I want us to build a small tethered underwater vehicle, an ROV, with a working arm. Harbour engineers, fish farms and small survey firms keep asking for one that can inspect a structure, take a reading and then do a simple job by hand. Figure on 40 a year, each built to order for one customer with his own instruments. So there has to be room for at least 4 kg of extra kit (its weight in water) without remaking anything, and the arm with all that drives it must unbolt as one unit.

It works in the sea down to 300 m. The arm has five functions, lifts 10 kg with the vehicle parked on the bottom, reaches at least 250 mm ahead of the bow and cuts 6 mm fibre rope. Every vehicle gets a colour camera that can look straight up and straight down, two lamps, a scanning sonar, sea-water probes and a small separate grabber. It must slide sideways without turning. Customers keep our surface unit and tether: 500 V DC, 2.2 kW at the vehicle, 14 mm cable. With the arm stowed, everything that sticks out must fit in 1,200 x 700 x 850 mm. Keep it under 110 kg, lifted from one point on top by a small davit.

I'd like parts and labour to stay under £45,000 a vehicle. We're a machining and assembly shop: two fitters put each one together, and I'll pay for one steel mould in the whole project, no more.

## Design

**What 300 m and 10 kg ask for**

At 300 m the sea presses with 30 bar on every dry housing. The arm's load is 98 N in the jaw. I also allow 5 kg for the arm itself, in air, at half reach. Forty vehicles a year don't pay for tools, so most pieces have to come from plate, bar and sheet. The one steel mould must go to a piece that repeats on every vehicle and is dear to machine.

**Frame and float**

A welded stainless frame would be stiff, but each kilogram of it needs about 1.1 litres of foam to carry it. Polypropylene plate is slightly lighter than water, doesn't corrode and is simply routed. I use 15 mm plate for the side frames, deck and cross members. Threads in a plate's edge are weak, so each screw that joins the frame's plates draws on a steel barrel nut through a wide washer. Rigid foam of 250 kg/m³ lies high under the cover, with two smaller floats in the skid. About 45 litres give 45 x (1.025 - 0.25) = 35 kg of lift. The cover is vacuum-formed ASA, because its form is cheap.

Four stainless ballast bars of 155 x 50 x 25 sit on the stern crossbar. Each weighs about 1.35 kg in the sea, so a customer can trade 5.4 kg of ballast for instruments.

**Moving sideways**

Two thrusters astern and one across would be cheaper, but give only 2T ahead and T sideways. Four thrusters set 30° off the centreline give 4 cos 30° = 3.5T ahead and 4 sin 30° = 2T sideways, less about 6% to trim out the turn, and hold heading too. A fifth stands upright amidships. All five share one build, apart from the hand of the propeller.

A rotating shaft seal at 30 bar wears and leaks into the motor. Instead a magnet ring inside a closed acetal can turns another ring in the propeller hub. The motor gives 1.9 N m and the coupling slips at 3 N m. Two 6001 bearings carry the dry shaft, and the propeller runs on two water-lubricated phenolic bushes. At 1,170 rpm the shaft power is 233 W. Through 0.0168 m² of ducted disc, ideal flow leaves at 3.0 m/s and gives 155 N. Real thrust will be lower and must be measured.

The mould goes to the duct: 200 identical pieces a year in glass-filled nylon. Propellers come in two hands and would need two more moulds, so they are printed in nylon powder. Their 156 mm diameter leaves 2 mm to the duct's throat.

**An arm that hides in the skid**

An arm pointing forward would break the length limit. I put its base at the starboard bow and fold it across the skid, under the vehicle. It slews 90° to face ahead; shoulder and elbow may move once it has turned 80°.

Electric joints would save the pump. But a subsea push rod of a size that fits here gives 400 N, or 11 N m on a 27.5 mm lever. With the shoulder at its upper stop and the forearm level, the load, gripped 45 mm ahead of the finger pivots, hangs 0.303 m out: 98 x 0.303 + 7 = 37 N m. So the arm is hydraulic, at 120 bar. Three cylinders of bore 20 and rod 10 push with 3.77 kN and pull with 2.83 kN. Over 90° their effective lever varies from 16.7 to 27.5 mm.

- Shoulder: it lifts by pushing, and has 3.77 x 16.7 = 63 N m at that upper stop. The load needs about 71 bar before friction.
- Elbow: it lifts by pulling, with at least 47 N m against about 23.
- Slew: gravity loads it only when the vehicle leans. At 10° that is about 8 N m of 47.
- Wrist: a bought hydraulic gearmotor gives 18.5 N m. I estimate 6 lost in seals and bushes, leaving about 12 at peak. A 10 kg load held 50 mm off centre needs 5.
- Jaw: its cylinder pulls 3.17 kN, shared by two fingers.

One cylinder lies on each side of the upper arm. Stalled against each other, they bend it sideways with (3.77 + 2.83) x 24.25 = 160 N m. A section 20 wide and 27 high has a modulus of 1,800 mm³, so it sees 89 MPa; 6061-T6 yields at about 276. The arm's main aluminium pieces are milled and hard-anodised, its pivot pins are ground 316, and its pivot bushes are phenolic.

For rope, bevelled lobes sit 11 to 26 mm ahead of the finger pivots, where the force is greatest: 1,580 x 17.6 / 18.5 = 1.5 kN a finger at mid-lobe. The tines pass each other with 0.2 mm between them.

Closed valves hold the joints. Under each valve lies a port relief of 130 bar, so a joint gives way when a bump tries to turn it. Pump, bladder, valves and arm all sit in the skid. Four straps and one electrical lead join it to the vehicle.

**Dry housings**

The junction pod is turned from 6061. Its can has a bore of 150, a wall of 6 and a flat roof of 12. The wall sees 3 x 81 / 6 = 41 MPa. The roof, taken as simply supported, sees 1.24 x 3 x 75² / 12² = 145 MPa. The 16 mm lid sees 82 MPa in the same way, but its central hole about doubles that to 164. A bought converter drops 500 V to 48 V and sheds its heat through that roof. All loads together, without the customer's own, draw 39.1 A, or 1,880 W.

Each device has its own fused port and its own lead, so one flooded cable doesn't stop the rest; the skid, the set of probes and the two lamps count as one device each. Fourteen sockets point down through the deck, one of them the customer's, under a dummy plug, and two looms run under it in clips. Each aluminium housing that we make, screwed together, carries a zinc anode.

**Camera, sonar, probes and grabber**

The camera turns on a self-locking worm drive rated at 1.5 N m. Camera and lamp hang close to the axis, so most of that is there for seal friction. One lamp turns with the camera and the other looks ahead. The sonar looks over the cover, but the top rails of the side frames lie at its height and shade its view to port and starboard. Before release a taller mast must lift its head, now 656 to 705 mm up, above the 710 mm rails; the 850 mm limit leaves room. Probes sit on one bow post and the electric grabber on the other side of the bow.

**Lifting, building, servicing**

Two bent 8 mm rods lean together and are welded to one eye above the cover. Their pads are bolted through the deck to a 10 mm aluminium plate, so the lift doesn't hang on plastic threads. At 2 g and the full 110 kg each leg carries about 770 N, only 15 MPa of direct stress. Bending governs, and I estimate it near 170 MPa against 205 for welded 316. The tether's wire grip pulls on the same shackle, not on the plug.

The fitters build and pressure-test thrusters, pods, cylinders and wrist on the bench. They build the skid with its hoses laid into split combs, then the deck with its pods and thrusters, then side frames, skid, leads, foam and cover. With the skid off and its pylon's two screws out, the upright thruster can be worked out below, past the floor bars; the cover stays on.

**Check against the brief**

- Size: met against 1,200 x 700 x 850. It is 1,078 long over the grabber and 627 wide over screw heads. The frame is 710 high, and the tether lying over it reaches about 745.
- Mass under 110 kg: met on an estimate of 85 kg. Heavier foam, oil and leads could bring it to about 97. To be weighed.
- 300 m: met by calculation for the junction pod, at 164 MPa against 276. Thrusters, navigation pod and tilt unit have still to be worked out, the acetal cans for creep too. Bought units without a stated depth need one from their suppliers, and every housing still needs a pressure test.
- Reach: met. The tips come 321 mm ahead of the grabber, the foremost fitting, against 250.
- 10 kg on the bottom: met for the joints, but the vehicle is weightless in water and needs at least 98 x 0.376 / 0.445 = 83 N of down-thrust to keep its stern down. To be tested. Swimming, it can't do this: the load at full reach tips it with 80 N m, and an estimated 75 mm between its centres gives back only 63.
- Five functions, two lamps, probes, grabber and sideways motion: met. The sonar waits for its taller mast.
- Camera straight up and straight down: missed in part. It tilts 90° both ways, but straight up the deck's edge hides about half the picture and the tilt unit's own tube part of the rest, and straight down the port bow thruster's cap, the bow crossbar and the skid's front plank hide part of it and the arm must be swung out first. Before release the tilt unit must move forward and hold the camera farther from its tube, until the camera sees past deck, cap, crossbar, plank and tube. Length, reach and trim must then be rechecked: the reach lets the unit stand at most 321 - 250 = 71 mm ahead of the grabber, where it is more open to knocks.
- Rope cutting: to be tested.
- 4 kg of extra kit: not yet shown for weight. There are 5.4 kg of ballast to give up, but if the vehicle comes out over 1.4 kg heavier in water, it needs more foam. That weight and the trim must be worked out with the real foam, oil and leads. With a port for each lamp all fourteen sockets would be taken, and an instrument that needs power would have to replace a device or share its lead. So the two lamps share one port through a splitter lead, at 2 x 15 / 48 = 0.63 A on its 1 A fuse. That leaves the customer 14 - 13 = 1 socket, good for 0.8 A, or 38 W. The lamps have still to be tried on one data pair; if they can't share it, the second lamp needs that socket back and the wiring is missed. One flooded lamp lead puts out both, and his instruments' watts come on top of the 1,880.
- 500 V and the 14 mm tether: met. 2.2 kW: open. At 1,880 W on the 48 V side the converter must be at least 86% efficient, or 88% with the customer's 38 W; its supplier must confirm that, or the thrusters' current be limited.
- Arm unbolts as one unit: met, but the vehicle must then be trimmed again.
- Single-point lift: to be proof-loaded.
- One steel mould: met, for the duct.
- £45,000: not costed. Quotes and the two fitters' hours must be added up before release. Routed plate, the formed cover, printed propellers and five like thrusters serve it.

The changes due before release aren't in the model yet: it still has the tilt unit, camera and sonar in their old places.

Two more weak spots stay open. The arm has no position sensors, so the pilot works by eye; the slew needs one that locks shoulder and elbow until it has turned 80°. The wrist gearmotor is specified by performance, and a supplier has yet to confirm it, which must happen before release.

design.py (build123d, millimetres) builds the pieces and their assembly, and ends with product, the parts list, where each made piece names the folder of its shop programs. Its other words: bodies: what moves as one, the first standing still; joins: how the copies of a body hold; joints: a tree, each at 0 in the pose drawn; loops: pins that close a linkage; couples: gears, screws, belts and cables; cables: drawn only; order: each copy with the way it comes from, and how far; show: about six seconds of the product at work; yearly: how many are made in a year; spec: the ratings, loads, sizes and flows of such a product; drives: what moves each axis; tools: tool points with their payload; balances: it walks, flies, swims or balances; harnesses: wires and cables with their ends, holds and runs, cut to length. Part 1 of 5:

FILE: design.py
"""Tethered open-frame ROV with five ducted thrusters, on a skid with a five-function hydraulic arm. x to port, y aft, z up."""

import functools
from math import acos, asin, atan2, copysign, cos, degrees, hypot, pi, radians, sin, sqrt, tan

from build123d import *


# Frame
WIDTH, LENGTH, PLATE, EDGE_R = 600, 1050, 15, 3
INNER, BOW = WIDTH / 2 - PLATE, -LENGTH / 2
SKID_TOP, FRAME_TOP = 160, 710
TRAY_TOP, FLOOR_TOP, DECK_TOP = 20, 215, 495
DECK_UNDER = DECK_TOP - PLATE
UPPER_WINDOW, LOWER_WINDOW, SKID_WINDOW = (515, 672), (236, 462), (48, 122)
UPRIGHT_Y, UPRIGHT_W, STRUT_FOOT_Y, POST_W = 195, 44, 318, 38
DECK_SCREWS, NUT_DEPTH = (-370, -110, 110, 370), 18  # each M6 screw in a plate's edge draws on a barrel nut
CROSSBAR_Y, HORN_Y, CROSSBAR_SCREWS = (263, 387), 468, (290, 410)
FLOOR_BAR_Y, FLOOR_BAR_W, FLOOR_BAR_SCREW = 152, 96, 28
PLANK_Y, PLANK_W, PLANK_SCREW = -342, 110, 35
TRAY_Y, TRAY_SCREWS = (70, 400), (100, 230, 360)
STRAP_Y, STRAP_BOLT_Y, STRAP_BOLT_Z, STRAP_T = 275, 12, 21, 6
POST_SCREW_X, PYLON_RECESS = 35, 5.2
STAY_FOOT, STAY_HEAD, STAY_D, STAY_R, STAY_BLOCK, SPARE_BOLT_AT = (128, -285), (18, -125), 6, 15, (16, 16, 22), (-62, -345)
LIFT_Y, LIFT_EYE_Z, LIFT_EYE_T, LIFT_EYE_R, LIFT_EYE_HOLE, LIFT_EYE_FOOT = -13, 657, 8, 12, 9, 632
HOOP_D, HOOP_R, HOOP_CROWN = 8, 12, 641
HOOP_KNEE, HOOP_TOE, PAD_X, PAD_Y, PAD_T, PAD_BOLT = (70, 130), 24, 25, (-10, 28), 5, 16
LIFT_PLATE_T, LIFT_ANODE_AT, HEAVE_OPENING = 10, (255, 0), 190
RUB_PLATE, RUB_PLATE_AT, RUB_SCREWS = (60, 28, 2), (455, 217), (-20, 0, 20)
LIFT_UNDER = DECK_UNDER - LIFT_PLATE_T
BAR_ANODE = (44, 14, 7)  # the anodising is masked under each anode, and under the screws that bond one housing's pieces
RAIL_POSTS, RAIL_Y, RAIL_Z = (-150, -72, 72, 150), -189, 247
BALLAST_SIZE, BALLAST_SCREW = (155, 50, 25), 60
BALLAST_X, BALLAST_Y = (20, 180), 300  # with 45 l of foam at 250 kg/m3, two stacks of two bars trim it level and 0.6 kg light
SKID_FLOAT_X, SKID_FLOAT_L, SKID_FLOAT_Z, SKID_STUD_Y, SKID_STUD_Z = 145, 490, (127, 194), 205, 146

# Cover, floats and grille
COVER_RIM, COVER_SKIRT, COVER_TOP, COVER_WALL, COVER_DRAFT, COVER_SHOULDER = 497, 518, 652, 3, 3, 60
COVER_FOOT = COVER_RIM - 12
LOBE_X, LOBE_Y, LOBE_R, STERN_Y = 172, -405, 90, 390
TROUGH_X, TROUGH_DEPTH, CROWN_Y, CROWN_R = 118, 28, (-222, 185), (1250, 1600)
BLISTERS, BLISTER_X, BLISTER_R = (((-436, -215), 618), ((-172, 172), 632), ((218, 415), 622)), (170, 284), 36
GROOVES_Y = (-187, 222)
STUD_X, STUDS_Y, POCKET_FLOOR = 180, (-232, -143, 162, 316), 642
SONAR_AT, SONAR_D, SONAR_FOOT, SONAR_NECK, SONAR_TOP = (180, -408), 56, 565, 656, 705
SPARE_AT, MAST_T, MAST_W = (-180, -340), 6, 28
FLOAT_TOP, FLOAT_STEP, FLOAT_X, FLOAT_INSET, STUD_L = 624, 585, 104, 10, 170
FLOAT_RIDGE, FLOAT_WING, FLOAT_TAPER = ((105, 240), (-440, 425)), ((50, 150), (-296, -174)), 15
WIRE_D, LONG_WIRE_D, GRILLE_X, GRILLE_PITCH, GRILLE_Y, GRILLE_ROWS, GRILLE_SLOPE, CLIP_X = 3, 4, 132, 42, -202, 10, 6.5, 142

# Thrusters; z runs from the end cap toward the propeller
THRUSTER_ANGLE, THRUSTER_Z, FORE_CAP, AFT_CAP, HEAVE_CAP = 30, 320, (66, -400), (245, 160), 235
BODY_R, BODY_BORE_R, CAP_T, CAP_END, NOSE, DUCT_Z = 41, 36, 10, 28, 192, 280
PYLON_Z, PYLON_T, PYLON_L, PYLON_H, PYLON_SCREW, PYLON_SLOT, CLIP_W = 150, 20, 60, DECK_UNDER - THRUSTER_Z, 18, 52, 12
PYLON_DOWEL = 14  # two dowels take the thrust and clock the thruster
MOUTH_R, MOUTH_END = 36.6, 18.5  # the cap's O-ring passes the screw holes unsqueezed
CAP_SCREW_Z, CAP_SCREW_ANGLES, PENETRATOR_AT, VENT_AT, LANYARD_AT, CAP_ANODE_AT = 15.5, (90, 210, 330), (0, -17), (-17, 3), (-12, 20), (18, 4)
DRIVER_R, DRIVER_Z, DRIVER_POST_R, DRIVER_POST_ANGLES = 34.5, 48, 30, (30, 150, 270)
CARRIER_Z, REAR_BEARING_Z, STATOR_Z, STATOR_L, FRONT_BEARING_Z = 84, 88, 108, 50, 176
CARRIER_T, CARRIER_SCREW_R, NOSE_JOURNAL, JOURNAL_D, JOURNAL_T, HUB_BUSH_L, SPINDLE_PILOT = 14, 33, 11.97, 38, 1.5, 4, 2.5
NOSE_SCREW_R, DUCT_RING_Z, MAGNET_Z, MAGNET_L, BARRIER_END, SPINDLE_END = 25, 197, 210, 36, 268, 293.3
BLADES, BLADE_R, BLADE_PITCH, SPINDLE_STUD, SPINDLE_LOCK_Z = 4, 78, 170, 12, 261
SPINDLE_TIP, SPINDLE_SOCKET, SOCKET_DRILL = SPINDLE_END + 11, (3.05, 4), (3.1, 5.5)  # the socket of an ISO 4026 M6, for a 3 mm key
DUCT_ENDS, DUCT_R, DUCT_LIP, THROAT, STRUT_ROOT = (DUCT_Z - 30, DUCT_Z + 30), 91.5, 3, (BLADE_R + 2, DUCT_Z - 18), (34, DUCT_RING_Z + 4.5)

# Junction pod and navigation pod; z from the deck's top
POD_Y, POD_R, POD_BORE_R, POD_LID_T, POD_CEILING, POD_SCREW_R = 296, 100, 75, 16, 106, 91.5
PORT_R, PILLAR_AT, POD_BOARD_Z, POD_BOARD_R, POD_BOARD_OPENING, SINK_Z, CONVERTER_SCREW = 57, (20, 37), 38, 72, 9, 100.4, (48, 22)
POD_BOARD_T, TAIL_SLOT, TAIL_PLUG, LEAK_AT, LEAK_OPENING = 2.4, 6, (61, -3.4), (-27, -17), 4
PORT_USE = {  # round the lid from aft, by starboard: (amps, fuse)
    "customer": (0.8, 1), "lamps": (0.63, 1), "tilt": (0.15, 1), "probes": (0.05, 1), "starboard bow": (6.3, 10), "starboard stern": (6.3, 10), "heave": (6.3, 10),
    "skid": (6, 10), "port stern": (6.3, 10), "port bow": (6.3, 10), "grabber": (0.5, 2), "navigation": (0.05, 1), "sonar": (0.1, 1), "camera": (0.1, 1),
}
POD_ANODE_AT, POD_EARTH_AT, POD_RELIEF_AT, POD_INLET = (0, -30), (-34, 0), (31, 0), (7, -35)
NAV_Y, NAV_R, NAV_BORE_R, NAV_LID_T, NAV_SPIGOT, NAV_SCREW_R, NAV_PORT_X, NAV_POST_Y = -255, 45, 27, 10, 19, 38, 12, 20
NAV_SEAL_Z, NAV_CEILING, NAV_TOP, NAV_VENT_AT, NAV_ANODE_AT = 15, 64, 76, (15, 0), (-6, 0)
UNF_D, UNF_PITCH, UNF_CORE, G18_D, G18_PITCH = 11.11, 1.27, 9.85, 9.73, 0.907  # 7/16-20 UNF bulkhead thread, G1/8 port

# Camera tilt and lamps; origin on the tilt axis, in the plane of the worm
TILT_AT, WORM_Y, TILT_RATIO = (-4, -445, 430), 19, 26
CASE_X, CASE_Y, CASE_Z, TUBE_R, TUBE_H, TUBE_SCREW, TUBE_PORT_Z = 25, (-26, 57), (-24, 32), 25, 138, (15, 28), 112
SIDE_SCREW_R, SIDE_SCREW_ANGLES, MOTOR_SCREW_Y, STOP_R, POT_WAY = 20.5, (90, 210, 330), 14.5, 14, (-14.2, 14)
CAMERA_X, CAMERA_R, RING_W, GUARD_R, GUARD_SCREWS, GUARD_SCREW_Z = 64, 28, 20, 36, (225, 315), 18
TUBE_STEP, WORM_SCREW_Z, WORM_BEARINGS_Z, COVER_BOSS = 100, 17, (-16, 23.9), 9
LAMP_AT, LAMP_D, BRACKET_T, BRACKET_SCREWS = (-8, 19), 26, 12, ((-16, -17), (6, -17))  # the inner lamp looks ahead
TILT_LAMP_AT, HOLDER_X, HOLDER_SCREW_X = (-52, 14), -35, -39.5  # the outer one rides on the shaft's other end, and looks where the camera does
CLAMPS_Z, CLAMP_T, CLAMP_BACK, CLAMP_HALF, CLAMP_SCREW_Y, CLAMP_PINCH_Y, TILT_POST_T, TILT_POST_SCREW = (67, 104), 12, -38, 37, 23, 31, 20, 10

# Probe bracket on the starboard bow post, grabber on the port horn
PROBE_CLAMP_X, PROBE_HUB, PROBE_BAR_SCREW = -311, 16, (-138, 653, 12.5)
PROBE_Y, PROBE_BOLTS, PROBE_ARM_X, PROBE_ARM_TOP, PROBE_BAR_TOP, PROBES_X = -507, (556, 580), -268, 622, 664, (-222, -200, -153)
GRABBER_AT, GRABBER_HEAD_Z, GRABBER_PIVOT, GRABBER_JAW_T, GRABBER_SWING, GRABBER_FORK = (245, -531), 396, (15, 72), 8, 25, (41, 80.5)
GRABBER_PIN_Z, GRABBER_STROKE, CLEVIS_Z, GRABBER_ANODE_AT = 50, 15, (19, 35, 56), (0, 19, 24)
BLOCK_Y, BLOCK_H, BLOCK_SCREWS, BLOCK_BOLTS, BOTTLE_AT, BOTTLE_D, BOTTLE_L = (-470, -392), 56, ((232, -448), (258, -448)), ((213, 229), (213, 257)), (232, 240), 38, 175
BOTTLE_PORT_Z, BOTTLE_PORT_WAY, BOTTLE_BAND = 124, Vector(*polar(1, 200)), (102, 108)
BLOCK_SIDE_SCREW, BLOCK_TOP_SCREW, KNOB_Y, KNOBS_Z = (202, -445, 243), (209, -425, FLOOR_TOP + BLOCK_H), -505, (259, 292)
INLINE_AT, STRUT_WAY = (-272, -264.7, 334), Vector(0, STRUT_FOOT_Y - UPRIGHT_Y, LOWER_WINDOW[1] - LOWER_WINDOW[0]).normalized()

# Arm; origin on the floor under the slew axis, x along the stowed arm
ARM_AT, ARM_MID, ARM_HALF, CHEEK_T = (-241, -440, 0), 4, 44, 6  # its middle plane lies aft of the slew axis, to clear the skid when it swings out
ARM_GAP = ARM_HALF - CHEEK_T
LINK, LINK_ANGLE, LEVER, EYE_T, EYE_D, PIN_D, HUB_R = 124, -16, 27.5, 10, 12, 10, 11
LINK_W, LINK_H = 20, 27
RAM_Y = LINK_W / 2 + 14.25
HUB_LONG, HUB_SHORT = ARM_GAP - 1.1, RAM_Y - EYE_T / 2 - 1.2
ARM_RANGES = {"slew": (0, 90), "shoulder": (-35, 55), "elbow": (0, 90)}  # degrees from the stowed pose; the wrist turns without end
RAM_SHUT = 45  # between lever and link, with the rod drawn in
RAM_OPEN, SHOULDER_SET = RAM_SHUT + ARM_RANGES["slew"][1], RAM_SHUT - ARM_RANGES["shoulder"][0]
SHOULDER, SLEW_Z, YOKE_Z, YOKE_SLOT, BASE_T = (50, 72), 58, (28, 88), 32, 30
SLEW_BOSS_X, SLEW_BOSS_Y, CLEVIS_W, YOKE_FLOORS = 12, (9, 29), EYE_T + 0.4, (25, 31)
YOKE_SCREWS = [(x, z) for x in (30.5, 38.5) for z in (53, 82)]
BACKING_X, BACKING_T, BACKING_BOLTS, BASE_SCREWS = -44, 12, ((35, 33), (123, 33), (35, 140), (123, 140)), (38, 66, 94)
BACKING_ANODE_AT, JAW_ANODE_X = (60, 100), -22
YOKE_ANODE_AT, WRIST_ANODE_Z = (69.5, 65), 40
RAM_BORE, RAM_D, RAM_FLOOR, RAM_END, RAM_PORTS, PISTON_L = 20, 27, 24.5, 91, (26, 74.5), 12
RAM_COLLAR_R, RAM_PORT_FACE, RAM_RELIEF, RAM_THREAD, RAM_POCKET, RAM_RUN_OUT = 16, 15.5, 21, 24, (16, 2.5), 4.2
GLIDE_GROOVE, GLIDE_RING = (2.2, 2.45), (2, 1)  # width and depth of the ISO 7425-1 groove, and of the PTFE ring that an O-ring presses out of it
ROD_D, JAW_ROD_D, ROD_PLAY, LIP_W, LIP_H, ROD_SEAL_BACK = 10, 8, 0.08, 2, 3, 9  # the chrome takes up half of the play
WRIST_AT, WRIST_L, WRIST_Z, WRIST_SCREWS, FOREARM_POST = (197, 76), 66, (48, 107), ((205, 56), (205, 100), (255, 57), (255, 100)), (149, 101)
GALLERIES, WRIST_SEALS, JAW_PORT, MOTOR_PORT, WRIST_END = (28.5, 47.5), (22.5, 38, 53.5), (29, 10), (8, 17), 94
WRIST_MOTOR_L, WRIST_MOTOR_SCREW, WRIST_FLANGE, WRIST_RECESS, TANG = 95, 18.5, (23.5, 5), (39, 9), (6, 14.8, 14)
WRIST_GEAR, WRIST_SPUR_L, WRIST_MOTOR_R, WRIST_MOTOR_RISE = (44, 32), 22, 15, 15
WRIST_BUSHES, BUSH_WALL, BUSH_L, BUSH_PLAY, WRIST_CLIP_Z = (28, 32), 2, 8, 0.16, 5.8
JAW_X, JAW_PIVOT_Y, JAW_HEEL, JAW_LINK, JAW_SWING, JAW_SCREW = 134, 25, 18, 15, 25, (13.5, 8)
TINE_T, TINES_Z, TINE_POST, CUTTER_EDGE, JAW_HALF, JAW_PIN_D, LINK_PIN_D = 5, (-7.4, 7.6), (45, 1), 26.5, 22, 6, 5
JAW_PLATE_T, JAW_PLATE_SCREW_X = 2, -22

# Hydraulics in the skid
MANIFOLD_AT, MANIFOLD_SIZE, MANIFOLD_SCREW = (-173, 140), (176, 70, 40), (66, 20)
HOOD_ROOM, HOOD_R, HOOD_END, HOOD_ROOF, HOOD_EAR, HOOD_SCREW = (72, 28, 82), 10.5, 78, 5, 11, (83, 29.5)
HOOD_SEAL, HOOD_GROOVE, HOOD_BLEED, HOOD_BREATHER_X, HOOD_PLAY = 3, (2.7, 1.5), (50, -21), 68, 5
VALVE_GLAND, WIRE_WAY_Y, WIRE_WAY_D, VALVE_PLUG, FUSE_AT, FUSE_SIZE, FUSE_SEAT = (-68, MANIFOLD_SIZE[1] / 2, 27), 20, 6.5, (52, 20, -8), (-20, 19, -8), (28, 10, 8), 5
VALVE_BODY, RELIEF_H, RELIEF_BAR = (25, 52, 14), 20, 130
VALVE_PITCH, VALVE_SCREW, VALVE_H, SERVICE_Y, SERVICE_Z, SERVICE_REACH, GALLERY_Y, GALLERY_Z = 26, (8, 17), 50, 20, (22, 9), 14.5, 8, 29
PUMP_Y, PUMP_L, PUMP_SADDLES, PUMP_PORTS, PUMP_SOCKET_X, BLADDER_AT = 250, 300, (-90, 110), (-20, 5, 45), 70, (190, 138)
BAND_W, BAND_T, BAND_EAR, BAND_DRAW, BAND_SCREW, SADDLE_X, SADDLE_H, SADDLE_T = 16, 1.5, 20, 0.8, 56, 66, 50, 20
OIL_BAR, HOSE_D, MANIFOLD_RECESS = 120, 5, 2.5
COMB_Y, COMB_Z, COMB_PITCH, COMB_SCREW, COMB_L, COMB_HALF, COMB_BOLT = (-318, -25), 106, 8, 14, 56, 11, 49.5

SEATS = {686: 12.99, 6800: 18.98}  # M7 and N7 bores for these bearings
PITCHES = {3: 0.5, 4: 0.7, 5: 0.8, 6: 1, 8: 1.25, 10: 1.5, 16: 2, UNF_D: UNF_PITCH, G18_D: G18_PITCH}
X, Y, Z = Vector(1, 0, 0), Vector(0, 1, 0), Vector(0, 0, 1)
SIDES = (-1, 1)
CORNERS = ((-1, -1), (1, -1), (1, 1), (-1, 1))
STANDING = (Align.CENTER, Align.CENTER, Align.MIN)
CUT = Mode.SUBTRACT


def polar(radius, angle, centre=(0, 0)):
    return centre[0] + radius * cos(radians(angle)), centre[1] + radius * sin(radians(angle))


def corners(half):
    return [(i * half[0], j * half[1]) for i, j in CORNERS]


def ram_length(angle):
    """Between a cylinder's pins, where lever and link enclose that angle."""
    return sqrt(LINK**2 + LEVER**2 - 2 * LINK * LEVER * cos(radians(angle)))


def stroke(axis, angle):
    """How far a cylinder runs out to turn its axis so far from the stowed pose."""
    stowed = RAM_SHUT - ARM_RANGES[axis][0]
    return round(ram_length(stowed + angle) - ram_length(stowed), 2)


ELBOW = polar(LINK, LINK_ANGLE, SHOULDER)
SLEW_EYE = polar(LEVER, 90 - RAM_SHUT)
SHOULDER_EYE = polar(LEVER, LINK_ANGLE - SHOULDER_SET, SHOULDER)
ELBOW_EYE = polar(LEVER, 180 + LINK_ANGLE - RAM_SHUT, ELBOW)
RAM_STROKE = ram_length(RAM_OPEN) - ram_length(RAM_SHUT)
ROD_L = round(ram_length(RAM_SHUT) - RAM_FLOOR - PISTON_L, 1)
GLAND_Z = round(RAM_FLOOR + PISTON_L + RAM_STROKE + 0.05, 1)
GLAND_SEAL_Z = RAM_PORTS[1] + 5  # the gland's O-ring stops short of the port
HEEL_AT = polar(JAW_HEEL, 90 + JAW_SWING / 2)
JAW_STROKE = -2 * HEEL_AT[0]
LINK_Y = JAW_PIVOT_Y - HEEL_AT[1]
CROSSHEAD_X = JAW_STROKE / 2 - JAW_LINK
MOTOR_LUG = (FOREARM_POST[1] - WRIST_AT[1], FOREARM_POST[0] - WRIST_AT[0])
JAW_CHAMBER = (GALLERIES[0] - 1, GALLERIES[1] + 1)
PORT_ANGLES = [90 + (k + 0.5) * 360 / len(PORT_USE) for k in range(len(PORT_USE))]
PORTS_AT = [polar(PORT_R, angle) for angle in PORT_ANGLES]
NAV_BOARD_R = NAV_BORE_R - 1.5
VALVES_X = [k * VALVE_PITCH for k in range(-2, 3)]
MANIFOLD_ANODE_AT, TILT_ANODE_AT = (VALVE_PITCH / 2, MANIFOLD_SIZE[1] / 2, MANIFOLD_SIZE[2] / 2), (0, CASE_Y[1], 0)
HOOD_POCKET = [(-at - half - HOOD_PLAY, -at + half + HOOD_PLAY) for at, half in zip(MANIFOLD_AT, (HOOD_END, MANIFOLD_SIZE[1] / 2))]
HOOD_POCKET_TOP = TRAY_TOP + MANIFOLD_SIZE[2] + HOOD_ROOM[2] + HOOD_ROOF + HOOD_PLAY
COMB_HOLES = [(10 + k * COMB_PITCH, s * COMB_PITCH / 2) for k in range(5) for s in (1, -1)]


def frame(at, z=Z, x=None):
    """A place with its z along one way and, if given, its x along another."""
    return Location(Plane(origin=at, z_dir=z, x_dir=x))


def level_thruster(cap, side, toe):
    way = Vector(*polar(1, 90 - side * toe * THRUSTER_ANGLE))
    return frame((side * cap[0], cap[1], THRUSTER_Z), way, Z.cross(way))


THRUSTERS = {
    "starboard bow": level_thruster(FORE_CAP, -1, 1),
    "port bow": level_thruster(FORE_CAP, 1, 1),
    "starboard stern": level_thruster(AFT_CAP, -1, -1),
    "port stern": level_thruster(AFT_CAP, 1, -1),
    "heave": Pos(0, 0, HEAVE_CAP),
}


def point(place, *at):
    return tuple(round(v, 3) for v in (place * Pos(*at)).position)


def heading(place, way):
    return tuple(round(v, 6) for v in (place * Pos(way)).position - place.position)


# Features that the pieces share. Each acts on the part that is being built.


def rod(at, way, d, length, mode=Mode.ADD):
    with Locations(frame(at, way)):
        Cylinder(d / 2, length, align=STANDING, mode=mode)


def bore(at, way, d, depth):
    rod(at, way, d, depth, CUT)


def cone(at, way, d0, d1, length, mode=CUT):
    with Locations(frame(at, way)):
        Cone(d0 / 2, d1 / 2, length, align=STANDING, mode=mode)


def drilled(at, way, d, depth):
    """A blind hole that ends in the drill's point."""
    bore(at, way, d, depth)
    cone(Vector(at) + Vector(way) * depth, way, d, 0, 0.3 * d)


def tapped(at, way, d, depth):
    """A blind thread, drilled three pitches deeper."""
    bore(at, way, d, depth)
    drilled(at, way, round(d - PITCHES[d] + 0.01, 1), depth + 3 * PITCHES[d])


def block(xs, ys, zs, mode=Mode.ADD):
    with Locations((sum(xs) / 2, sum(ys) / 2, sum(zs) / 2)):
        Box(*(abs(b - a) for a, b in (xs, ys, zs)), mode=mode)


def outline(*points):
    """A sketch through corners (x, y) or (x, y, radius)."""
    turn = sum(a[0] * b[1] - b[0] * a[1] for a, b in zip(points, points[1:] + points[:1]))
    with BuildSketch() as sketch:
        Polygon(*[p[:2] for p in (points if turn > 0 else points[::-1])], align=None)
        for p in points:
            if len(p) > 2:
                fillet(sketch.vertices().sort_by_distance((*p[:2], 0))[0], p[2])
    return sketch.sketch


def both_sides(*points):
    """The corners of one half, and their mirror image across x = 0."""
    return (*points, *[(-p[0], *p[1:]) for p in points[::-1]])


def oblong(xs, ys, radius):
    return outline((xs[0], ys[0], radius), (xs[1], ys[0], radius), (xs[1], ys[1], radius), (xs[0], ys[1], radius))


def slab(sketch, start, end, mode=Mode.ADD, plane=Plane.XY):
    extrude(plane.offset(start) * sketch, amount=end - start, dir=plane.z_dir, mode=mode)


def turned(*points, mode=Mode.ADD):
    """A body of revolution about z through (r, z) or (r, z, radius)."""
    revolve(Plane.XZ * outline(*points), Axis.Z, mode=mode)


def hexagon(flats, start, end, mode=Mode.ADD):
    slab(outline(*[polar(flats / sqrt(3), 60 * k) for k in range(6)]), start, end, mode)


def groove(z, width, floor_r, mouth_r):
    turned((floor_r, z - width / 2), (mouth_r, z - width / 2), (mouth_r, z + width / 2), (floor_r, z + width / 2), mode=CUT)


def lead_in(at, way, d, length):
    """A cone of 20 degrees at the mouth of a bore that a seal enters."""
    cone(at, way, d + 2 * length * tan(radians(20)), d, length)


def round_rims(part, radius=EDGE_R):
    faces = part.faces().sort_by(Axis.Z)
    fillet(faces[0].edges() + faces[-1].edges(), radius)


def bent_rod(points, d, radius):
    """Round stock through the corners, with one bend radius."""
    with BuildPart() as part:
        with BuildLine() as path:
            FilletPolyline(*points, radius=radius)
        with BuildSketch(Plane(points[0], z_dir=Vector(points[1]) - Vector(points[0]))):
            Circle(d / 2)
        sweep(path=path.line)
    return part.part


# Frame and skid. Side plates lie flat: their x is the vehicle's y, their y its z.


def strap_holes(z):
    return [(i * STRAP_Y + j * STRAP_BOLT_Y, z) for i, j in CORNERS]


def rub_screws():
    return [(s * RUB_PLATE_AT[0] + y, RUB_PLATE_AT[1]) for s in SIDES for y in RUB_SCREWS]


def make_side_frame():
    (z0, z1), (z2, z3), post, half = LOWER_WINDOW, UPPER_WINDOW, -BOW - POST_W, UPRIGHT_W / 2
    with BuildPart() as part:
        slab(outline((BOW, SKID_TOP, 30), (-BOW, SKID_TOP, 30), (-BOW, 630, 30), (390, FRAME_TOP, 30), (BOW, FRAME_TOP, 28)), 0, PLATE)
        slab(oblong((-post, -UPRIGHT_Y - half), UPPER_WINDOW, 18), 0, PLATE, CUT)
        slab(oblong((half - UPRIGHT_Y, UPRIGHT_Y - half), UPPER_WINDOW, 18), 0, PLATE, CUT)
        slab(outline((UPRIGHT_Y + half, z2, 18), (post, z2, 18), (post, 608, 18), (379, z3, 18), (UPRIGHT_Y + half, z3, 18)), 0, PLATE, CUT)
        slab(outline(*both_sides((STRUT_FOOT_Y - half, z0, 18), (UPRIGHT_Y - half, z1, 18))), 0, PLATE, CUT)
        for s in SIDES:
            slab(outline((s * (STRUT_FOOT_Y + half), z0, 18), (s * post, z0, 18), (s * post, z1, 18), (s * (UPRIGHT_Y + half), z1, 18)), 0, PLATE, CUT)
        round_rims(part)
        low = [*CROSSBAR_SCREWS, FLOOR_BAR_Y - FLOOR_BAR_SCREW, FLOOR_BAR_Y + FLOOR_BAR_SCREW]
        with Locations(*[(y, DECK_TOP - PLATE / 2) for y in DECK_SCREWS], *[(s * y, FLOOR_TOP - PLATE / 2) for y in low for s in SIDES]):
            Hole(3.3)
        with Locations(*[(PROBE_Y, z) for z in PROBE_BOLTS], *[(KNOB_Y, z) for z in KNOBS_Z]):
            Hole(3.3)
        with Locations(*strap_holes(SKID_TOP + STRAP_BOLT_Z)):
            Hole(4.5)
        with Locations(*rub_screws()):
            Hole(2.5)  # M5
    return part.part


def make_rubbing_plate():
    length, height, thick = RUB_PLATE
    with BuildPart() as part:
        slab(oblong((-length / 2, length / 2), (-height / 2, height / 2), 3), 0, thick)
        with Locations(*[(x, 0) for x in RUB_SCREWS]):
            Hole(2.75)
    return part.part


def make_skid_side():
    z0, z1 = SKID_WINDOW
    with BuildPart() as part:
        slab(outline((-465, 0, 20), (410, 0, 20), (500, SKID_TOP, 20), (BOW - 8, SKID_TOP, 20)), 0, PLATE)
        slab(outline((-445, z0, 12), (-335, z0, 12), (-335, z1, 12), (-476, z1, 12)), 0, PLATE, CUT)
        slab(outline((300, z0, 12), (392, z0, 12), (434, z1, 12), (300, z1, 12)), 0, PLATE, CUT)
        for ys in ((-295, -45), (-5, 50), (85, 260)):
            slab(oblong(ys, SKID_WINDOW, 12), 0, PLATE, CUT)
        round_rims(part)
        with Locations(*[(y, TRAY_TOP - PLATE / 2) for y in (PLANK_Y - PLANK_SCREW, PLANK_Y + PLANK_SCREW, *TRAY_SCREWS)]):
            Hole(3.3)
        with Locations(*strap_holes(SKID_TOP - STRAP_BOLT_Z), *[(ARM_AT[1] + y, z) for y, z in BACKING_BOLTS]):
            Hole(4.5)
        with Locations(*[(y, COMB_Z + s * COMB_SCREW) for y in COMB_Y for s in SIDES]):
            Hole(2.4)
        with Locations(*[(s * SKID_STUD_Y, SKID_STUD_Z) for s in SIDES]):
            Hole(4)  # M8
    return part.part


def nut_seat(at, way, across=Z):
    """A screw's hole in a plate's edge, and the cross hole into which its barrel nut is pushed."""
    drilled(at, way, 6.6, 30)
    bore(Vector(at) + way * NUT_DEPTH - across * PLATE, across, 9.9, 2 * PLATE)


def end_seats(ys):
    """In both ends of a cross member."""
    for y in ys:
        for s in SIDES:
            nut_seat((s * INNER, y, PLATE / 2), -s * X)


def round_bow_edge(part, ahead_of):
    fillet([e for e in part.edges().filter_by(Plane.XY) if e.center().Y < ahead_of and abs(e.center().X) < INNER - 1], EDGE_R)


def pylon_screws():
    return [point(place, 0, 0, PYLON_Z + s * PYLON_SCREW)[:2] for place in list(THRUSTERS.values())[:4] for s in SIDES]


TILT_POST_AT = (TILT_AT[0] + CLAMP_BACK - TILT_POST_T / 2, TILT_AT[1] + WORM_Y)
SONAR_SCREWS = [(SONAR_AT[0] - dx, SONAR_AT[1]) for dx in (53, 75)]
LOOM_CLIPS = [(s * x, y, z, d) for s in SIDES for x, y, z, d in ((108, 135, LIFT_UNDER, 18), (108, -110, LIFT_UNDER, 16), (76, -290, DECK_UNDER, 9))]
LOOM_SCREWS = [(x + copysign(d / 2 + 11, x), y, z) for x, y, z, d in LOOM_CLIPS]
TETHER_D = 14
TETHER_CLIPS = (frame((25, 462, DECK_UNDER), Z, (*polar(1, -40), 0)), *[frame((200, y, DECK_UNDER), Z, -Y) for y in (380, 490)])  # all under the deck, between the side frames
TETHER_SCREWS = [point(place, TETHER_D / 2 + 11, 0, 0) for place in TETHER_CLIPS]
PAD_BOLTS = [(x + s * PAD_BOLT, LIFT_Y + y) for x, y in corners(HOOP_KNEE) for s in SIDES]
NAV_MOUNTS = [polar(NAV_SCREW_R, 90 * k) for k in range(4)]


def make_deck():
    horn = ((INNER, -420), (225, -514, 60), (125, -522, 60), (62, -458, 12))
    with BuildPart() as part:
        slab(outline((INNER, 420), *horn, (62, -325, 12), (-62, -325, 12), (-62, -390, 9), (-41, -390, 9), (-41, -458, 8),
                     *[(-p[0], *p[1:]) for p in horn[::-1]], (-INNER, 420), (-225, 485, 50), (225, 485, 50)), 0, PLATE)
        round_bow_edge(part, -300)
        bore((0, 0, 0), Z, HEAVE_OPENING, PLATE)
        bore((0, POD_Y, 0), Z, 150, PLATE)  # junction pod's plugs
        bore((0, NAV_Y, 0), Z, 52, PLATE)
        bore((*SONAR_AT, 0), Z, 88, PLATE)
        with Locations(*[(*at, PLATE) for at in pylon_screws()]):
            CounterBoreHole(3.3, 9.5, PYLON_RECESS)
        with Locations(*[polar(POD_SCREW_R, 45 + 90 * k, (0, POD_Y)) for k in range(4)], *[(s * STAY_HEAD[0], STAY_HEAD[1]) for s in SIDES],
                       *[(s * POST_SCREW_X, PYLON_H + PLATE / 2) for s in SIDES], *[(TILT_POST_AT[0], TILT_POST_AT[1] + s * TILT_POST_SCREW) for s in SIDES],
                       *[(x, NAV_Y + y) for x, y in NAV_MOUNTS], *PAD_BOLTS):
            Hole(3.3)
        with Locations(*[(s * STUD_X, y) for s in SIDES for y in STUDS_Y]):
            Hole(4)  # M8
        with Locations(*SONAR_SCREWS, *[(x, y) for x, y, z in LOOM_SCREWS + TETHER_SCREWS if z == DECK_UNDER]):
            Hole(2.5)  # M5
        end_seats(DECK_SCREWS)
    return part.part


def make_lift_plate():  # the hoops' pads are bolted to it, and the deck rests on it from side to side
    with BuildPart() as part:
        slab(outline(*both_sides((140, -158, 30), (140, -55, 40), (278, -30, 10), (278, 30, 10), (140, 55, 40), (140, 146, 10))), 0, LIFT_PLATE_T)
        Hole(HEAVE_OPENING / 2)  # the heave thruster's duct passes it
        with Locations(*PAD_BOLTS, *[(s * STAY_HEAD[0], STAY_HEAD[1]) for s in SIDES]):
            Hole(3.3)
        with Locations(*[(x, y) for x, y, z in LOOM_SCREWS if z == LIFT_UNDER]):
            Hole(2.5)  # M5
        with Locations(LIFT_ANODE_AT):
            Hole(3)  # M6
    return part.part


def ballast_screws():
    return [(x + s * BALLAST_SCREW, BALLAST_Y) for x in BALLAST_X for s in SIDES]


def make_crossbar():
    """The bow one; the stern one is the same, turned round."""
    near, far = CROSSBAR_Y
    with BuildPart() as part:
        slab(outline(*both_sides((INNER, -near), (INNER, -HORN_Y), (212, -HORN_Y, 10), (196, -far, 45))), 0, PLATE)
        round_bow_edge(part, -near - 1)
        with Locations(*[(s * STAY_FOOT[0], STAY_FOOT[1]) for s in SIDES], *BLOCK_SCREWS, SPARE_BOLT_AT, *[(-x, -y) for x, y in ballast_screws()]):
            Hole(3.3)
        end_seats([-y for y in CROSSBAR_SCREWS])
    return part.part


def make_floor_bar():
    """The stern one; the bow one is the same, turned round."""
    with BuildPart() as part:
        Box(2 * INNER, FLOOR_BAR_W, PLATE, align=STANDING)
        with Locations(*[(x, -RAIL_Y - FLOOR_BAR_Y) for x in RAIL_POSTS], *[(s * POST_SCREW_X, PYLON_H + PLATE / 2 - FLOOR_BAR_Y) for s in SIDES]):
            Hole(3.3)
        end_seats((-FLOOR_BAR_SCREW, FLOOR_BAR_SCREW))
    return part.part


def make_centre_post():
    with BuildPart() as part:
        block((-55, 55), (FLOOR_TOP, DECK_UNDER), (0, PLATE))
        for s in SIDES:
            bore((0, HEAVE_CAP + PYLON_Z + s * PYLON_SCREW, 0), Z, 6.6, PLATE)
            nut_seat((s * POST_SCREW_X, FLOOR_TOP, PLATE / 2), Y)
            nut_seat((s * POST_SCREW_X, DECK_UNDER, PLATE / 2), -Y)
    return part.part


def make_skid_plank():
    with BuildPart() as part:
        Box(2 * INNER, PLANK_W, PLATE, align=STANDING)
        end_seats((-PLANK_SCREW, PLANK_SCREW))
    return part.part


SADDLES = [*[(x, PUMP_Y) for x in PUMP_SADDLES], BLADDER_AT]


def make_skid_tray():
    with BuildPart() as part:
        block((-INNER, INNER), TRAY_Y, (0, PLATE))
        slab(oblong((-60, 120), (100, 180), 20), 0, PLATE, CUT)  # lets the heave thruster's wash through
        with Locations(*[frame((MANIFOLD_AT[0] + x, MANIFOLD_AT[1] + y, 0), -Z) for x, y in corners(MANIFOLD_SCREW)]):
            CounterBoreHole(3.3, 9.5, MANIFOLD_RECESS)
        with Locations(*[(x, y + s * BAND_SCREW) for x, y in SADDLES for s in SIDES]):
            Hole(2.75)
        end_seats(TRAY_SCREWS)
    return part.part


def strap_plate(thickness, hole):
    with BuildPart() as part:
        slab(oblong((-23, 23), (-33, 33), 6), 0, thickness)
        with Locations(*corners((STRAP_BOLT_Y, STRAP_BOLT_Z))):
            Hole(hole / 2)
    return part.part


def make_skid_strap():
    return strap_plate(STRAP_T, 9)


def make_nut_plate():
    return strap_plate(8, 8)  # M8


STAY_RUN = hypot(STAY_FOOT[0] - STAY_HEAD[0], STAY_FOOT[1] - STAY_HEAD[1])
STAY_PATH = [(0, 0, FLOOR_TOP - 25), (0, 0, FLOOR_TOP + 30), (STAY_RUN, 0, LIFT_UNDER - 22), (STAY_RUN, 0, DECK_TOP + 10)]
# A hoop lies flat, with its feet along x. The two lean together against the lift eye, so that all four legs point at the shackle's pin.
HOOP_FOOT_Z = DECK_TOP + PAD_T + HOOP_D / 2
HOOP_LEAN = Vector((LIFT_EYE_T + HOOP_D) / 2 - HOOP_KNEE[0], 0, HOOP_CROWN - HOOP_FOOT_Z)
HOOP_SLOPE = atan2(HOOP_LEAN.length - HOOP_R, HOOP_KNEE[1]) + asin(HOOP_R / hypot(HOOP_LEAN.length - HOOP_R, HOOP_KNEE[1]))
HOOP_PATH = [(-HOOP_KNEE[1] - HOOP_TOE, 0, 0), (-HOOP_KNEE[1], 0, 0), (0, HOOP_KNEE[1] * tan(HOOP_SLOPE), 0), (HOOP_KNEE[1], 0, 0), (HOOP_KNEE[1] + HOOP_TOE, 0, 0)]


def make_stay():
    return bent_rod(STAY_PATH, STAY_D, STAY_R)


def make_stay_foot():
    with BuildPart() as part:
        Box(*STAY_BLOCK, align=STANDING)
        Hole(STAY_D / 2)  # M6
    return part.part


def make_lift_hoop():
    return bent_rod(HOOP_PATH, HOOP_D, HOOP_R)


def make_hoop_pad():  # a hoop's foot is welded on along both sides
    with BuildPart() as part:
        slab(oblong((-PAD_X, PAD_X), PAD_Y, 6), 0, PAD_T)
        with Locations((-PAD_BOLT, 0), (PAD_BOLT, 0)):
            Hole(3.3)
    return part.part


def make_lift_eye():
    """About its hole; a hoop's crown is welded to each face."""
    with BuildPart() as part:
        Cylinder(LIFT_EYE_R, LIFT_EYE_T)
        block((-LIFT_EYE_R, LIFT_EYE_R), (LIFT_EYE_FOOT - LIFT_EYE_Z, 0), (-LIFT_EYE_T / 2, LIFT_EYE_T / 2))
        Hole(LIFT_EYE_HOLE / 2)
    return part.part


def make_rail():
    with BuildPart() as part:
        rod((-165, 0, 0), X, 8, 330)
        chamfer(part.edges().filter_by(GeomType.CIRCLE), 0.3)
    return part.part


def make_rail_post():
    with BuildPart() as part:
        turned((0, 0), (8, 0), (8, 42), (7, 43), (0, 43))
        bore((-8, 0, RAIL_Z - FLOOR_TOP), X, 8.2, 16)
        tapped((0, 0, 0), Z, 6, 12)
        bore((0, 0, 43), -Z, 4, 11)  # M4
    return part.part


def make_ballast_bar():
    with BuildPart() as part:
        Box(*BALLAST_SIZE, align=STANDING)
        with Locations((-BALLAST_SCREW, 0), (BALLAST_SCREW, 0)):
            Hole(3.3)
    return part.part


# Cover, floats and grille


def cover_plan(inset):
    r = LOBE_R - inset
    near, far = LOBE_X - r, LOBE_X + r
    with BuildSketch() as sketch:
        with BuildLine():
            Line((far, LOBE_Y), (far, STERN_Y))
            RadiusArc((far, STERN_Y), (LOBE_X, STERN_Y + r), -r)
            Line((LOBE_X, STERN_Y + r), (-LOBE_X, STERN_Y + r))
            RadiusArc((-LOBE_X, STERN_Y + r), (-far, STERN_Y), -r)
            Line((-far, STERN_Y), (-far, LOBE_Y))
            ThreePointArc((-far, LOBE_Y), (-LOBE_X, LOBE_Y - r), (-near, LOBE_Y))
            ThreePointArc((-near, LOBE_Y), (0, LOBE_Y + near), (near, LOBE_Y))
            ThreePointArc((near, LOBE_Y), (LOBE_X, LOBE_Y - r), (far, LOBE_Y))
        make_face()
    return sketch.sketch


def blister(ys, top, inset):
    """A swelling of the port flank, between two uprights of the side frame."""
    plan = oblong((BLISTER_X[0] + inset, BLISTER_X[1] - inset), (ys[0] + inset, ys[1] - inset), BLISTER_R + 10 - inset)
    with BuildPart() as part:
        extrude(Plane.XY.offset(COVER_FOOT) * plan, amount=top - inset - COVER_FOOT, taper=COVER_DRAFT)
        fillet(part.faces().sort_by(Axis.Z)[-1].edges(), BLISTER_R - inset)
    return part.part


@functools.cache
def cover_form(inset):
    """The cover as a full body, so far inside its skin."""
    top = COVER_TOP - inset
    crown = outline((-320, top), (-TROUGH_X, top, 80 - inset), (0, top - TROUGH_DEPTH, 250 + inset), (TROUGH_X, top, 80 - inset), (320, top), (320, 760), (-320, 760))
    with BuildPart() as sky:  # level amidships, falling toward bow and stern
        slab(crown, -CROWN_Y[1], -CROWN_Y[0], plane=Plane.XZ)
        for s, y, r in zip(SIDES, CROWN_Y, CROWN_R):
            revolve(Plane.XZ.offset(-y) * crown, Axis((0, y, COVER_TOP - r), -s * X), 16)
    with BuildPart() as part:
        extrude(Plane.XY.offset(COVER_FOOT) * cover_plan(inset), amount=200, taper=COVER_DRAFT, dir=Z)
        add(sky.part, mode=CUT)
        roof = [f for f in part.faces() if f.normal_at().Z > 0.8]
        fillet([e for e in part.edges() if sum(e in f.edges() for f in roof) == 1], COVER_SHOULDER - inset)
        for ys, height in BLISTERS:
            swelling = blister(ys, height, inset)
            add([swelling, swelling.mirror(Plane.YZ)])
        for y in GROOVES_Y:
            bore((-WIDTH / 2, y, COVER_TOP + 9), X, 24 + 2 * inset, WIDTH)
        with Locations(*[(s * STUD_X, y, POCKET_FLOOR - inset) for s in SIDES for y in STUDS_Y], (*SPARE_AT, POCKET_FLOOR - 6 - inset)):
            Cone(19 + 0.41 * inset, 35 + 0.41 * inset, 16, align=STANDING, mode=CUT)
        for kind in (GeomType.CYLINDER, GeomType.CONE):  # the rims of grooves and pockets
            hollows = [f for f in part.faces().filter_by(kind) if f.bounding_box().min.Z > FLOAT_TOP and f.bounding_box().size.Y < (25 if kind == GeomType.CYLINDER else 75)]
            fillet([e for f in hollows for e in f.edges() if sum(e in g.edges() for g in part.faces()) == 2 and not (e.geom_type == GeomType.CIRCLE and e.radius < 21)], 9 - inset)
    return part.part


WELL = ((-92, 92), (-192, 150), 40)
CABLE_NOTCH, CABLE_NOTCH_TOP, SKIRT_FROM = ((-100, -36), (-372, -300), 11), 583, -395


def make_cover():
    with BuildPart() as part:
        add(cover_form(0))
        add(cover_form(COVER_WALL), mode=CUT)
        block((-320, 320), (-600, 600), (COVER_FOOT - 1, COVER_RIM), CUT)
        block((-320, 320), (SKIRT_FROM, STERN_Y - 20), (COVER_FOOT, COVER_SKIRT), CUT)
        slab(oblong(*CABLE_NOTCH), COVER_FOOT, CABLE_NOTCH_TOP, CUT)
        slab(oblong(*WELL), 600, 700, CUT)
        bore((*SONAR_AT, 600), Z, 78, 100)
        for s in SIDES:
            for y in STUDS_Y:
                bore((s * STUD_X, y, 630), Z, 12, 30)
            for y in CLIP_SCREWS_Y:
                bore((s * CLIP_X, y, 630), Z, 4.5, 30)
    return part.part


def float_half(side):
    ((inner, outer), (bow, stern)), ((tip, _), (front, rear)) = FLOAT_RIDGE, FLOAT_WING
    with BuildPart() as part:
        slab(cover_plan(FLOAT_INSET), DECK_TOP, FLOAT_STEP)
        block((side * FLOAT_X, -side * WIDTH), (-600, 600), (DECK_TOP, FLOAT_TOP), CUT)
        fillet(part.edges().filter_by(Axis.Z).group_by(Axis.X)[0 if side > 0 else -1], 16)
        flanks = [((BLISTER_X[0], BLISTER_X[1] - FLOAT_INSET), (ys[0] + FLOAT_INSET + 8, ys[1] - FLOAT_INSET - 8)) for ys, _ in BLISTERS]
        for xs, ys in (FLOAT_WING, *flanks):
            slab(oblong(sorted(side * x for x in xs), ys, BLISTER_R), DECK_TOP, FLOAT_STEP)
        fillet([e for e in part.edges().filter_by(Axis.Z) if e.is_interior], 12)
        ridge = ((inner + FLOAT_TAPER, bow, 52), (outer - FLOAT_TAPER, bow, 52), *[(outer, y, 500) for y in CROWN_Y], (outer - FLOAT_TAPER, stern, 55), (inner, stern, 55),
                 (inner, rear, 12), (tip, rear, BLISTER_R), (tip, front, BLISTER_R), (inner, front, 12))
        slab(outline(*[(side * x, y, r) for x, y, r in ridge]), FLOAT_STEP, FLOAT_TOP)
        if side > 0:
            bore((*SONAR_AT, DECK_TOP), Z, 85, 130)
        for y in STUDS_Y:
            bore((side * STUD_X, y, DECK_TOP), Z, 12, 130)
    return part.part


def make_port_float():
    return float_half(1)


def make_starboard_float():
    return float_half(-1)


def make_skid_float():  # the port one; the other is the same, turned round
    ys = (-SKID_FLOAT_L / 2, SKID_FLOAT_L / 2)
    with BuildPart() as part:
        slab(oblong((SKID_FLOAT_X, INNER), ys, 12), SKID_FLOAT_Z[0], SKID_TOP)
        slab(oblong((SKID_FLOAT_X, INNER - 3), ys, 12), SKID_TOP, SKID_FLOAT_Z[1])
        for s in SIDES:
            bore((INNER, s * SKID_STUD_Y, SKID_STUD_Z), -X, 12, INNER)
        slab(oblong(*HOOD_POCKET, 11), SKID_FLOAT_Z[0], HOOD_POCKET_TOP, CUT)  # to starboard the valve hood stands in it
    return part.part


FLOAT_NUT_H = POCKET_FLOOR - COVER_WALL - FLOAT_TOP


def make_float_nut():
    with BuildPart() as part:
        turned((4, 0), (24, 0), (24, 5), (18, 11), (18, FLOAT_NUT_H), (4, FLOAT_NUT_H))  # M8
    return part.part


def make_cover_washer():
    with BuildPart() as part:
        turned((4.25, 0), (17, 0), (17, 3), (16, 4), (4.25, 4))
    return part.part


GRILLE_END = GRILLE_Y + (GRILLE_ROWS - 1) * GRILLE_PITCH
CLIP_SCREWS_Y = (GRILLE_Y - 8, GRILLE_END + 8)
WIRES_APART = (WIRE_D + LONG_WIRE_D) / 2 - 0.045  # set down by the welder


def grille_height(x):
    return COVER_TOP + WIRE_D / 2 - max(TROUGH_X - abs(x), 0) * tan(radians(GRILLE_SLOPE))


def cross_wire_path(half):
    return [(x, 0, grille_height(x)) for x in (-half, -TROUGH_X, 0, TROUGH_X, half)]


def make_grille_cross_wire():
    return bent_rod(cross_wire_path(GRILLE_X), WIRE_D, 6)


def make_grille_end_wire():
    return bent_rod(cross_wire_path(CLIP_X + 8), WIRE_D, 6)


def long_wire(rows):
    with BuildPart() as part:
        rod((0, GRILLE_Y - 3, 0), Y, LONG_WIRE_D, (rows - 1) * GRILLE_PITCH + 6)
    return part.part


def make_grille_long_wire():
    return long_wire(GRILLE_ROWS)


def make_grille_middle_wire():  # one before the lift hoop and one behind it
    return long_wire(GRILLE_ROWS // 2)


SONAR_MAST_TOP = 684


def make_sonar_mast():
    face, back, sole = -SONAR_D / 2, -SONAR_D / 2 - MAST_T, DECK_UNDER - MAST_T
    with BuildPart() as part:
        slab(outline((face, SONAR_MAST_TOP), (face, sole, 2 * MAST_T + 1), (-83, sole), (-83, DECK_UNDER), (back, DECK_UNDER, MAST_T + 1), (back, SONAR_MAST_TOP)), -MAST_W / 2, MAST_W / 2, plane=Plane.XZ)
        for x, _ in SONAR_SCREWS:
            bore((x - SONAR_AT[0], 0, DECK_UNDER), -Z, 5.5, MAST_T)
    return part.part


# Thruster


def nose_screws():
    return [polar(NOSE_SCREW_R, 90 * k) for k in range(4)]


def driver_posts():
    return [polar(DRIVER_POST_R, a) for a in DRIVER_POST_ANGLES]


def carrier_screws():
    return [polar(CARRIER_SCREW_R, 45 + 90 * k) for k in range(4)]


def make_thruster_body():
    seat = STATOR_Z + STATOR_L
    with BuildPart() as part:
        turned((MOUTH_R + 0.6, CAP_T), (BODY_R, CAP_T), (BODY_R, 172, 30), (32, NOSE), (18.5, NOSE), (18, NOSE - 1), (18, FRONT_BEARING_Z + 8),
               (13.99, FRONT_BEARING_Z + 8), (13.99, FRONT_BEARING_Z), (12, FRONT_BEARING_Z), (12, seat + 6), (27, seat + 6), (27, seat), (30.02, seat),
               (30.02, CARRIER_Z + CARRIER_T), (BODY_BORE_R, CARRIER_Z + CARRIER_T), (BODY_BORE_R, MOUTH_END + 2), (MOUTH_R, MOUTH_END), (MOUTH_R, CAP_T + 1.5))
        for a in CAP_SCREW_ANGLES:
            bore((*polar(30, a), CAP_SCREW_Z), (*polar(1, a), 0), 4.5, 12)
        for at in nose_screws():
            tapped((*at, NOSE), -Z, 4, 12)
        for at in carrier_screws():
            tapped((*at, CARRIER_Z + CARRIER_T), Z, 3, 7)
        for s in SIDES:
            drilled((0, BODY_R, PYLON_Z + s * PYLON_DOWEL), -Y, 4.2, 5)
    return part.part

def make_thruster_cap():
    r = BODY_BORE_R - 0.04
    with BuildPart() as part:
        turned((0, 0), (BODY_R - 2, 0), (BODY_R, 2), (BODY_R, CAP_T - 0.5), (BODY_R - 0.5, CAP_T), (MOUTH_R - 0.1, CAP_T), (MOUTH_R - 0.1, MOUTH_END),
               (r, MOUTH_END + 0.5), (r, CAP_END - 1), (r - 0.6, CAP_END), (25, CAP_END), (25, 12), (0, 12))
        groove(23, 3.9, 33.6, BODY_R)
        bore((*PENETRATOR_AT, 0), Z, UNF_D, 12)
        bore((*VENT_AT, 0), Z, 6, 12)  # M6
        for at in (CAP_ANODE_AT, LANYARD_AT):
            tapped((*at, 0), Z, 4, 6.3)
        for a in CAP_SCREW_ANGLES:
            tapped((*polar(MOUTH_R, a), CAP_SCREW_Z), (*polar(-1, a), 0), 4, 6.8)
        for at in driver_posts():
            tapped((*at, CAP_END), -Z, 3, 7)
    return part.part


def make_bearing_carrier():  # it slides in the body's bore, and with the front bearing guides the rotor into the stator
    r, t = BODY_BORE_R - 0.02, CARRIER_T
    with BuildPart() as part:
        turned((12, 0), (r, 0), (r, t - 1), (r - 0.5, t), (14.5, t), (13.99, t - 1), (13.99, 3.8), (12, 3.8))
        with PolarLocations(24.5, 4):
            Hole(7)
        with Locations(*carrier_screws()):
            Hole(1.7)
        with PolarLocations(22, 2, 45):
            Hole(2.5)  # M5, to pull it out
    return part.part


def make_motor_shaft():
    a, b, end = REAR_BEARING_Z, FRONT_BEARING_Z, MAGNET_Z + MAGNET_L
    with BuildPart() as part:
        turned((0, a), (5.5, a), (6, a + 0.5), (6, a + 8), (7.5, a + 8), (7.5, b), (NOSE_JOURNAL / 2, b), (NOSE_JOURNAL / 2, end - 0.5), (5.5, end), (0, end))
    return part.part


def make_barrier_can():
    with BuildPart() as part:
        turned((13.2, NOSE - 7.9), (17.5, NOSE - 7.9), (17.95, NOSE - 7.2), (17.95, NOSE), (32, NOSE), (32, DUCT_RING_Z), (17.5, DUCT_RING_Z),
               (17.5, BARRIER_END), (15.5, BARRIER_END + SPINDLE_PILOT), (9, BARRIER_END + SPINDLE_PILOT), (9, BARRIER_END), (0, BARRIER_END), (0, 248), (13.2, 248))
        groove(NOSE - 4, 2, 16.8, 19)
        tapped((0, 0, BARRIER_END), -Z, 6, SPINDLE_STUD + 1.5)
        bore((0, 0, SPINDLE_LOCK_Z), X, 4, 18)  # M4
        for at in nose_screws():
            bore((*at, NOSE), Z, 4.5, 5)
    return part.part


def make_propeller_spindle():
    a, b, tip = BARRIER_END, SPINDLE_END, SPINDLE_TIP
    with BuildPart() as part:
        turned((0, a - SPINDLE_STUD), (2.3, a - SPINDLE_STUD), (3, a - SPINDLE_STUD + 0.7), (3, a), (8.6, a), (8.99, a + 0.4), (8.99, a + 3), (4.95, a + 3), (4.95, b - 0.4), (4.55, b), (3, b), (3, tip - 0.7), (2.3, tip), (0, tip))
        groove(a - 0.75, 1.5, 2.3, 3.5)  # thread reliefs
        groove(b + 0.75, 1.5, 2.3, 3.5)
        drilled((0, 0, tip), -Z, *SOCKET_DRILL)
        hexagon(SPINDLE_SOCKET[0], tip - SPINDLE_SOCKET[1], tip, CUT)  # a key screws it in, and holds it against the propeller's nut
    return part.part


def make_propeller_bush():  # water-lubricated
    a, b = BARRIER_END + 3.15, SPINDLE_END - 0.15
    with BuildPart() as part:
        turned((5, a), (10, a), (10, 273), (7.95, 273), (7.95, b - 0.5), (7.45, b), (5, b))
    return part.part


def make_hub_journal():  # its flange holds the duct down
    a, b, r = STRUT_ROOT[1], MAGNET_Z - 0.4, JOURNAL_D / 2 - 0.06
    with BuildPart() as part:
        turned((17.53, a), (30, a), (30, a + JOURNAL_T), (r, a + JOURNAL_T), (r, b - 0.4), (r - 0.4, b), (17.53, b))
        for at in nose_screws():
            bore((*at, a), Z, 4.5, JOURNAL_T)
    return part.part


def make_hub_bush():  # the magnet ring lies between this and the propeller bush; both are bonded in on one mandrel
    a, r = MAGNET_Z - HUB_BUSH_L, JOURNAL_D / 2
    with BuildPart() as part:
        turned((r + 0.3, a), (23.5, a), (23.5, MAGNET_Z), (r, MAGNET_Z), (r, a + 0.3))
    return part.part


def blade(hand):
    with BuildPart() as part:
        for r, chord, thick in ((21, 22, 6), (40, 38, 5), (60, 52, 4), (BLADE_R + 1, 62, 3)):
            with BuildSketch(Plane((r, 0, DUCT_Z - 1), x_dir=(0, 2 * pi * r, hand * BLADE_PITCH), z_dir=X)):
                with BuildLine():
                    for s in SIDES:
                        ThreePointArc((-chord / 2, s * 0.6), (0, s * thick / 2), (chord / 2, s * 0.6))
                        Line((s * chord / 2, -0.6), (s * chord / 2, 0.6))
                make_face()
        loft()
    return part.part


def propeller(hand):
    with BuildPart() as part:
        turned((0, MAGNET_Z - HUB_BUSH_L), (27, MAGNET_Z - HUB_BUSH_L), (27, 292, 2), (0, 292))
        with PolarLocations(0, BLADES, 45):
            add(blade(hand))
        groove(DUCT_Z, 60, BLADE_R, 2 * BLADE_R)  # trims the tips to the duct
        bore((0, 0, MAGNET_Z - HUB_BUSH_L), Z, 47.2, MAGNET_L + HUB_BUSH_L)
        bore((0, 0, MAGNET_Z), Z, 38, 273 - MAGNET_Z)
        bore((0, 0, MAGNET_Z), Z, 16, 90)
    return part.part


def make_right_hand_propeller():
    return propeller(1)


def make_left_hand_propeller():
    return propeller(-1)


def make_duct():
    """Moulded; it parts at the throat, along the struts' backs and round the rolled lip."""
    (a, b), r, top = DUCT_ENDS, THROAT[0], STRUT_ROOT[1]
    with BuildPart() as cross:
        for k in range(2):
            slab(outline(*both_sides((1.6, DUCT_RING_Z), (2.25, THROAT[1]))), -100, 100, plane=Plane.XZ.rotated((0, 0, 45 + 90 * k)))
    with BuildPart() as part:
        turned((32, DUCT_RING_Z), (42, DUCT_RING_Z), (r + 8, a - 3), (r + 8.2, a + 2), (r + 3.5, a + 2), (r + 2, THROAT[1]), THROAT, STRUT_ROOT)
        add(cross.part, mode=Mode.INTERSECT)
        turned((r + 2.5, a, 3), (DUCT_R, a, DUCT_LIP), (DUCT_R - 0.8, a + 24, 1), (r + 8.2, a + 24, 1), (r + 7.7, a + 4.5, 1.4), (r + 4.3, a + 4.5, 1.4), (r + 3.7, b, 1), (r + 0.7, b, 1), THROAT)
        turned((17.8, DUCT_RING_Z), (33.9, DUCT_RING_Z), STRUT_ROOT, (17.7, top))
        for at in nose_screws():
            bore((*at, DUCT_RING_Z), Z, 4.5, top - DUCT_RING_Z)
    return part.part


def make_pylon():
    """A fin along the thruster's axis."""
    with BuildPart() as part:
        block((-PYLON_T / 2, PYLON_T / 2), (0, PYLON_H), (-PYLON_L / 2, PYLON_L / 2))
        Hole(BODY_R)
        with BuildSketch(Plane.YZ), Locations((PYLON_SLOT + 4.5, 0)):  # for the clip
            SlotCenterToCenter(CLIP_W, 9, rotation=90)
        extrude(amount=PYLON_T, both=True, mode=CUT)
        for s in SIDES:
            nut_seat((0, PYLON_H, s * PYLON_SCREW), -Y, X)
            drilled((0, BODY_R - 1, s * PYLON_DOWEL), Y, 3.9, 10.5)
    return part.part


def make_saddle():
    with BuildPart() as part:
        block((-SADDLE_X, SADDLE_X), (BAND_EAR, SADDLE_H), (0, SADDLE_T))
        bore((0, 0, 0), Z, 2 * BODY_R, SADDLE_T)
        for s in SIDES:
            bore((s * BAND_SCREW, BAND_EAR, SADDLE_T / 2), Y, 5, SADDLE_H)  # M5, for the band and for the tray
    return part.part
